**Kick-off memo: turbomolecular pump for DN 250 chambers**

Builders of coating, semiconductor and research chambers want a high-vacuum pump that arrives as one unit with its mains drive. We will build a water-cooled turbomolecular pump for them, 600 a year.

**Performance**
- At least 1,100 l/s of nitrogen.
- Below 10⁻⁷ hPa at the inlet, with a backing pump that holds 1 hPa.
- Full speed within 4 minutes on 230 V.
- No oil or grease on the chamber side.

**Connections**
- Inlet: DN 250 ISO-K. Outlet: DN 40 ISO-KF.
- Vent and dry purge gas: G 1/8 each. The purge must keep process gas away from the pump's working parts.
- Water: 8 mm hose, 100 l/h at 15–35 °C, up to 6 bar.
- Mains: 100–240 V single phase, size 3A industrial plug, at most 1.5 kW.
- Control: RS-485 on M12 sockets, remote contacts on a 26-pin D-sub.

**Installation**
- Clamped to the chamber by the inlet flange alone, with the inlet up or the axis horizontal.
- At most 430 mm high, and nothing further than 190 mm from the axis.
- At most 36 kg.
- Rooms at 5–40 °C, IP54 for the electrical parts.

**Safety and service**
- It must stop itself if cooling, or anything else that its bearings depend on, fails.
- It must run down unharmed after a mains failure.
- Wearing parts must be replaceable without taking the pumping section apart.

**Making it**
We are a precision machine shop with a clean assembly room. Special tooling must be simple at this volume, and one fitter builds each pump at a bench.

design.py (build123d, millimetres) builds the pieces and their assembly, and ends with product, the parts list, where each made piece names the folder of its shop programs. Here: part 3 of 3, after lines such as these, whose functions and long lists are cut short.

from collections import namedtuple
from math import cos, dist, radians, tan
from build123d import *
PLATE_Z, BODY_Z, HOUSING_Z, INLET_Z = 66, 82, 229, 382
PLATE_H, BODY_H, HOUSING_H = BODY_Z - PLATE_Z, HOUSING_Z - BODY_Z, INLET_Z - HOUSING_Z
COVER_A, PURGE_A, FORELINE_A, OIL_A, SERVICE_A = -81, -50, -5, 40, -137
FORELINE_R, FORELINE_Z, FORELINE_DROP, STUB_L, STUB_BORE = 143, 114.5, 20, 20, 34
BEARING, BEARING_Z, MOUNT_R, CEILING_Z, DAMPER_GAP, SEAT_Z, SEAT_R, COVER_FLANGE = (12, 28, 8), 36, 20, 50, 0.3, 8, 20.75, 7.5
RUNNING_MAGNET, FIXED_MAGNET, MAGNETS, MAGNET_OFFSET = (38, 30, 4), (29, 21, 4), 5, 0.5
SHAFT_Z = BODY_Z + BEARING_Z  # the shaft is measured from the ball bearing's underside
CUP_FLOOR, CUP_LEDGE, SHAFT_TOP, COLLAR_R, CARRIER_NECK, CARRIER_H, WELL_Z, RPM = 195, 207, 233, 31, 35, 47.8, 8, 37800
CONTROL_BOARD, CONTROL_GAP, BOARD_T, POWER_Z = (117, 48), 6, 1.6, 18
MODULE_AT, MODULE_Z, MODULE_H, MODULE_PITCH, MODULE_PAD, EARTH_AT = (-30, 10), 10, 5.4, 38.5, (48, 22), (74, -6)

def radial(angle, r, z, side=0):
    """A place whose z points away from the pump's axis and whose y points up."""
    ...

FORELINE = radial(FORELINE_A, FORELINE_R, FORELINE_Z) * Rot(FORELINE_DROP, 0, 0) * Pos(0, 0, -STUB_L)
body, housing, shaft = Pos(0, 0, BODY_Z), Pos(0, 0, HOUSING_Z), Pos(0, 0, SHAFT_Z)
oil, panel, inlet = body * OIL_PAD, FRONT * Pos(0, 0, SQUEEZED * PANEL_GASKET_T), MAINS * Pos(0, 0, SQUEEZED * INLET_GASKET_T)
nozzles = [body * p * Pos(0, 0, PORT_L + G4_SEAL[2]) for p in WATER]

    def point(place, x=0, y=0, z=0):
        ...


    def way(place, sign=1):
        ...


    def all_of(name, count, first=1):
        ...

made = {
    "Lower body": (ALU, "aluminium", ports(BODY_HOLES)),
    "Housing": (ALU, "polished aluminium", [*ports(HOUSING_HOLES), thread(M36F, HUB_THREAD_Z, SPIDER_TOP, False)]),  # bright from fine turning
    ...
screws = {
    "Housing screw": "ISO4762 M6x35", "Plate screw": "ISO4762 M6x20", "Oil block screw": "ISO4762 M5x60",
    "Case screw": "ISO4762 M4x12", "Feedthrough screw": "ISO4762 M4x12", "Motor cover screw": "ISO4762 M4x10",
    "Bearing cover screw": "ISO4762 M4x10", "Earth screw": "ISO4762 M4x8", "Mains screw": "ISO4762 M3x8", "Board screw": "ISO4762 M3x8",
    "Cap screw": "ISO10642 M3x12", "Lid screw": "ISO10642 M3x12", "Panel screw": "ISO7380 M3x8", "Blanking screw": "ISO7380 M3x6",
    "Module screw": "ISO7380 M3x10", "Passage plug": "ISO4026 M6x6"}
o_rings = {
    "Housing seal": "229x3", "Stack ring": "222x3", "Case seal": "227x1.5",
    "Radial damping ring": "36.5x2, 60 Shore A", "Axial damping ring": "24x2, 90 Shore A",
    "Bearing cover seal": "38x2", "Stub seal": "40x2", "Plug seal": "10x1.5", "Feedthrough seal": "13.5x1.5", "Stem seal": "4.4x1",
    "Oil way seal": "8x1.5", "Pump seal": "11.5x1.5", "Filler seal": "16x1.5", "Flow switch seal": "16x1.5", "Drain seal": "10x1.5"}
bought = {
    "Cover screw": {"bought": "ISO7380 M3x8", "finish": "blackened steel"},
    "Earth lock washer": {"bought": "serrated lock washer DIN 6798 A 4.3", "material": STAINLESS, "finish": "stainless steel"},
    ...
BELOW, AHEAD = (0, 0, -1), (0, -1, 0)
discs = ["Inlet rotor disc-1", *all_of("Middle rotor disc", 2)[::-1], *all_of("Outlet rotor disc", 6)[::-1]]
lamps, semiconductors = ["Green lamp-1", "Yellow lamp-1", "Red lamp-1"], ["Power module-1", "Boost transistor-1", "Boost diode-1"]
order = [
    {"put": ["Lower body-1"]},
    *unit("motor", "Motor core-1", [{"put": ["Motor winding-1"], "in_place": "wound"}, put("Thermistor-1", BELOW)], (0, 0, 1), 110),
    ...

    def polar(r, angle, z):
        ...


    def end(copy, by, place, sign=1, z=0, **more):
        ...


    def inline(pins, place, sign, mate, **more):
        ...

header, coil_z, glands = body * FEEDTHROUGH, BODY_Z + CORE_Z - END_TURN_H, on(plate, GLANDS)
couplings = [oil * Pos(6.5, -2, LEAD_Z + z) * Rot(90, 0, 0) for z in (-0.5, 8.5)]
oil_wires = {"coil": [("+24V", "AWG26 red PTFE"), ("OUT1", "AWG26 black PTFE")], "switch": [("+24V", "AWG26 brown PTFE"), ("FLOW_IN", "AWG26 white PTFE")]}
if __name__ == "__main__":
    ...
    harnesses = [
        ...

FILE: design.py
        {"name": "Oil pump cable", "after": "@plate",
         "ends": {"coil": inline(2, couplings[0], 1, "Oil pump leads.plug"), "switch": inline(3, couplings[1], 1, "Flow switch leads.plug"),
                  "plug": {"board": "Control board-1", "ref": "J2", "fitted_in_place": True}},
         "holds": {"fork": {"at": point(oil, 10, -20, 79), "along": [0, 0, 1]},
                   "dab": {"by": "glue", "on": "Lower body-1", "at": polar(111, -60, 165), "along": way(radial(-150, 0, 0))},
                   "gland": {"by": "Oil pump gland-1", "at": point(glands[1], z=8), "along": BELOW}},
         "runs": [["coil", 26, "fork"], ["switch", 20, "fork"],
                  {"via": ["fork", 0, point(oil, 10, -15, 85), point(oil, 5, -5, 85),
                           *[polar(112.5, a, 165) for a in range(30, -60, -15)], "dab"], "dressed": True},
                  {"via": ["dab", 115, polar(102, COVER_A + 5, 155), "gland", 100, point(glands[1], z=-PLATE_H), "plug"], "cover": "shrink"}],
         "wires": [[net, f"{part}.{k}", f"plug.{first + k}", kind, 0.2]
                   for part, first in (("coil", 0), ("switch", 2)) for k, (net, kind) in enumerate(oil_wires[part], 1)]},
        {"name": "Mains", "after": "Mains insert-1",  # wired on the bench, before the insert goes into its housing
         "ends": {"inlet": end("Mains insert-1", "ferrule", inlet, -1, pitch=5), "plug": {"board": "Power board-1", "ref": "J1", "after": "Mains screw-1"},
                  "earth": {"on": "Earth screw-1", "by": "ring M4", "at": [*EARTH_AT, POWER_Z], "out": [1, 0.25, 0], "after": "Earth screw-1"}},
         "runs": [["inlet", 80, [75, -6, 46], "plug"], ["inlet", 60, [96, -6, 38], "earth"]],
         "wires": [["L", "inlet.1", "plug.1", "1 mm2 brown", 8], ["N", "inlet.2", "plug.3", "1 mm2 blue", 8],
                   ["PE", "inlet.3", "earth.1", "1 mm2 green-yellow"]]},
        {"name": "Link", "after": "Panel screw-1",
         "ends": {"power": {"board": "Power board-1", "ref": "J4"}, "control": {"board": "Control board-1", "ref": "J1"}},
         "runs": [["power", 70, "control"]],
         "wires": [[net, f"power.{k}", f"control.{k}", f"AWG24 {colour}", amps] for k, (net, colour, amps) in
                   enumerate([("+24V", "red", 0.9), ("0V", "black", 0.9), ("COMMAND", "yellow", 0.01), ("STATUS", "white", 0.01)], 1)]}]

    product = {
        "name": "Hybrid-bearing turbomolecular pump",
        "yearly": 600,
        "pieces": {
            **{name: {"folder": name.lower().replace(" ", "_"), "material": material, "finish": finish, "threads": threads}
               for name, (material, finish, threads) in made.items()},
            **{name: {"bought": size, "finish": "stainless steel"} for name, size in screws.items()},
            **{name: {"bought": f"ORING {size}", "material": "rubber FKM"} for name, size in o_rings.items()},
            **bought},
        "bodies": {"frame": ["Lower body-1"],
                   "rotor": ["Shaft-1", *discs, "Rotor nut-1", *all_of("Running magnet", MAGNETS), "Retaining ring-1", "Touchdown pin-1",
                             "Motor magnet-1", "Magnet sleeve-1", "Bearing inner ring-1", "Conical nut-1"]},
        "joints": [{"name": "rotor", "type": "hinge", "on": "frame", "moves": "rotor", "at": [0, 0, SHAFT_Z + BEARING[2] / 2], "axis": [0, 0, -1]}],
        "joins": [
            *[[name, "Shaft-1", "press"] for name in discs],  # shrunk on
            *[[name, "Shaft-1", "press"] for name in all_of("Running magnet", MAGNETS)],  # from a mandrel, with the rotor at 120 C
            *[[name, "Shaft-1", "press"] for name in ("Retaining ring-1", "Touchdown pin-1", "Bearing inner ring-1")],
            ["Magnet sleeve-1", "Motor magnet-1", "press"], ["Magnet sleeve-1", "Shaft-1", "press"],
            ["Motor potting-1", "Lower body-1", "glue"], ["Safety bearing-1", "Magnet carrier-1", "press"],
            ["Motor core-1", "Lower body-1", "glue"], ["Thermistor-1", "Motor winding-1", "glue"],
            ["Motor winding-1", "Motor core-1", "glue"],
            ["Panel gasket-1", "Panel-1", "glue"], ["Passage plug-1", "Oil block-1", "glue"], ["Cable band-1", "Lower body-1", "glue"],
            ["Cooling tube-1", "Lower body-1", "glue"],  # bedded in heat-conducting epoxy
            *[[name, "Cooling tube-1", "weld"] for name in all_of("Water port", 2)],
            *[[name, "Control board-1", "solder"] for name in (*all_of("Round socket", 4), "Remote socket-1", *lamps)],
            *[[name, "Panel-1", "press"] for name in all_of("Clinch nut", 4)],  # clinched: the sheet flows into their knurl
            *[[f"Socket insert-{k}", f"Round socket-{k}", "press"] for k in range(1, 5)],  # as the socket is sold
            *[[name, "Power board-1", "solder"] for name in semiconductors]],
        "order": order,
        "harnesses": harnesses,
        "show": [{"light": True, "seconds": 0.5}, {"move": {"rotor": 360}, "seconds": 2.5}, {"move": {"rotor": 1800}, "seconds": 3, "steady": True}],
        "fills": [{"in": "Oil block-1", "of": "oil", "litres": 0.024}],  # to the lip of the filler
        "spec": {
            "mates": [["Housing-1", "ISO-K250 flange", [0, 0, INLET_Z], [0, 0, 1]],
                      ["Foreline stub-1", "KF40 flange", point(body * FORELINE, z=STUB_L), way(FORELINE)],
                      ["Housing-1", "G1/8"], ["Lower body-1", "G1/8"], ["Water port-1", "G1/4"], ["Water port-2", "G1/4"]],
            "vacuum": ["Housing-1", "Lower body-1", "Foreline stub-1", "Bearing cover-1", "Oil block-1"], "mbar": 1e-7,
            # watts: the rating for run-up, not a steady loss
            "rpm": RPM, "volts": 230, "watts": 1350, "ip": 54, "range_c": [5, 40], "grams": 32000, "size": [None, None, INLET_Z],
            "loads": [{"in": "Cooling tube-1", "bar": 6}, {"on": "Housing-1", "newtons": 2000, "way": [0, 0, -1]}],
            "flows": [{"of": "water", "bar": 6, "in": point(nozzles[0], z=22), "out": point(nozzles[1], z=22), "bore": 5},
                      {"of": "nitrogen", "in": polar(80, 60, INLET_Z - 20), "out": point(body * FORELINE, z=STUB_L - 5)}]}}
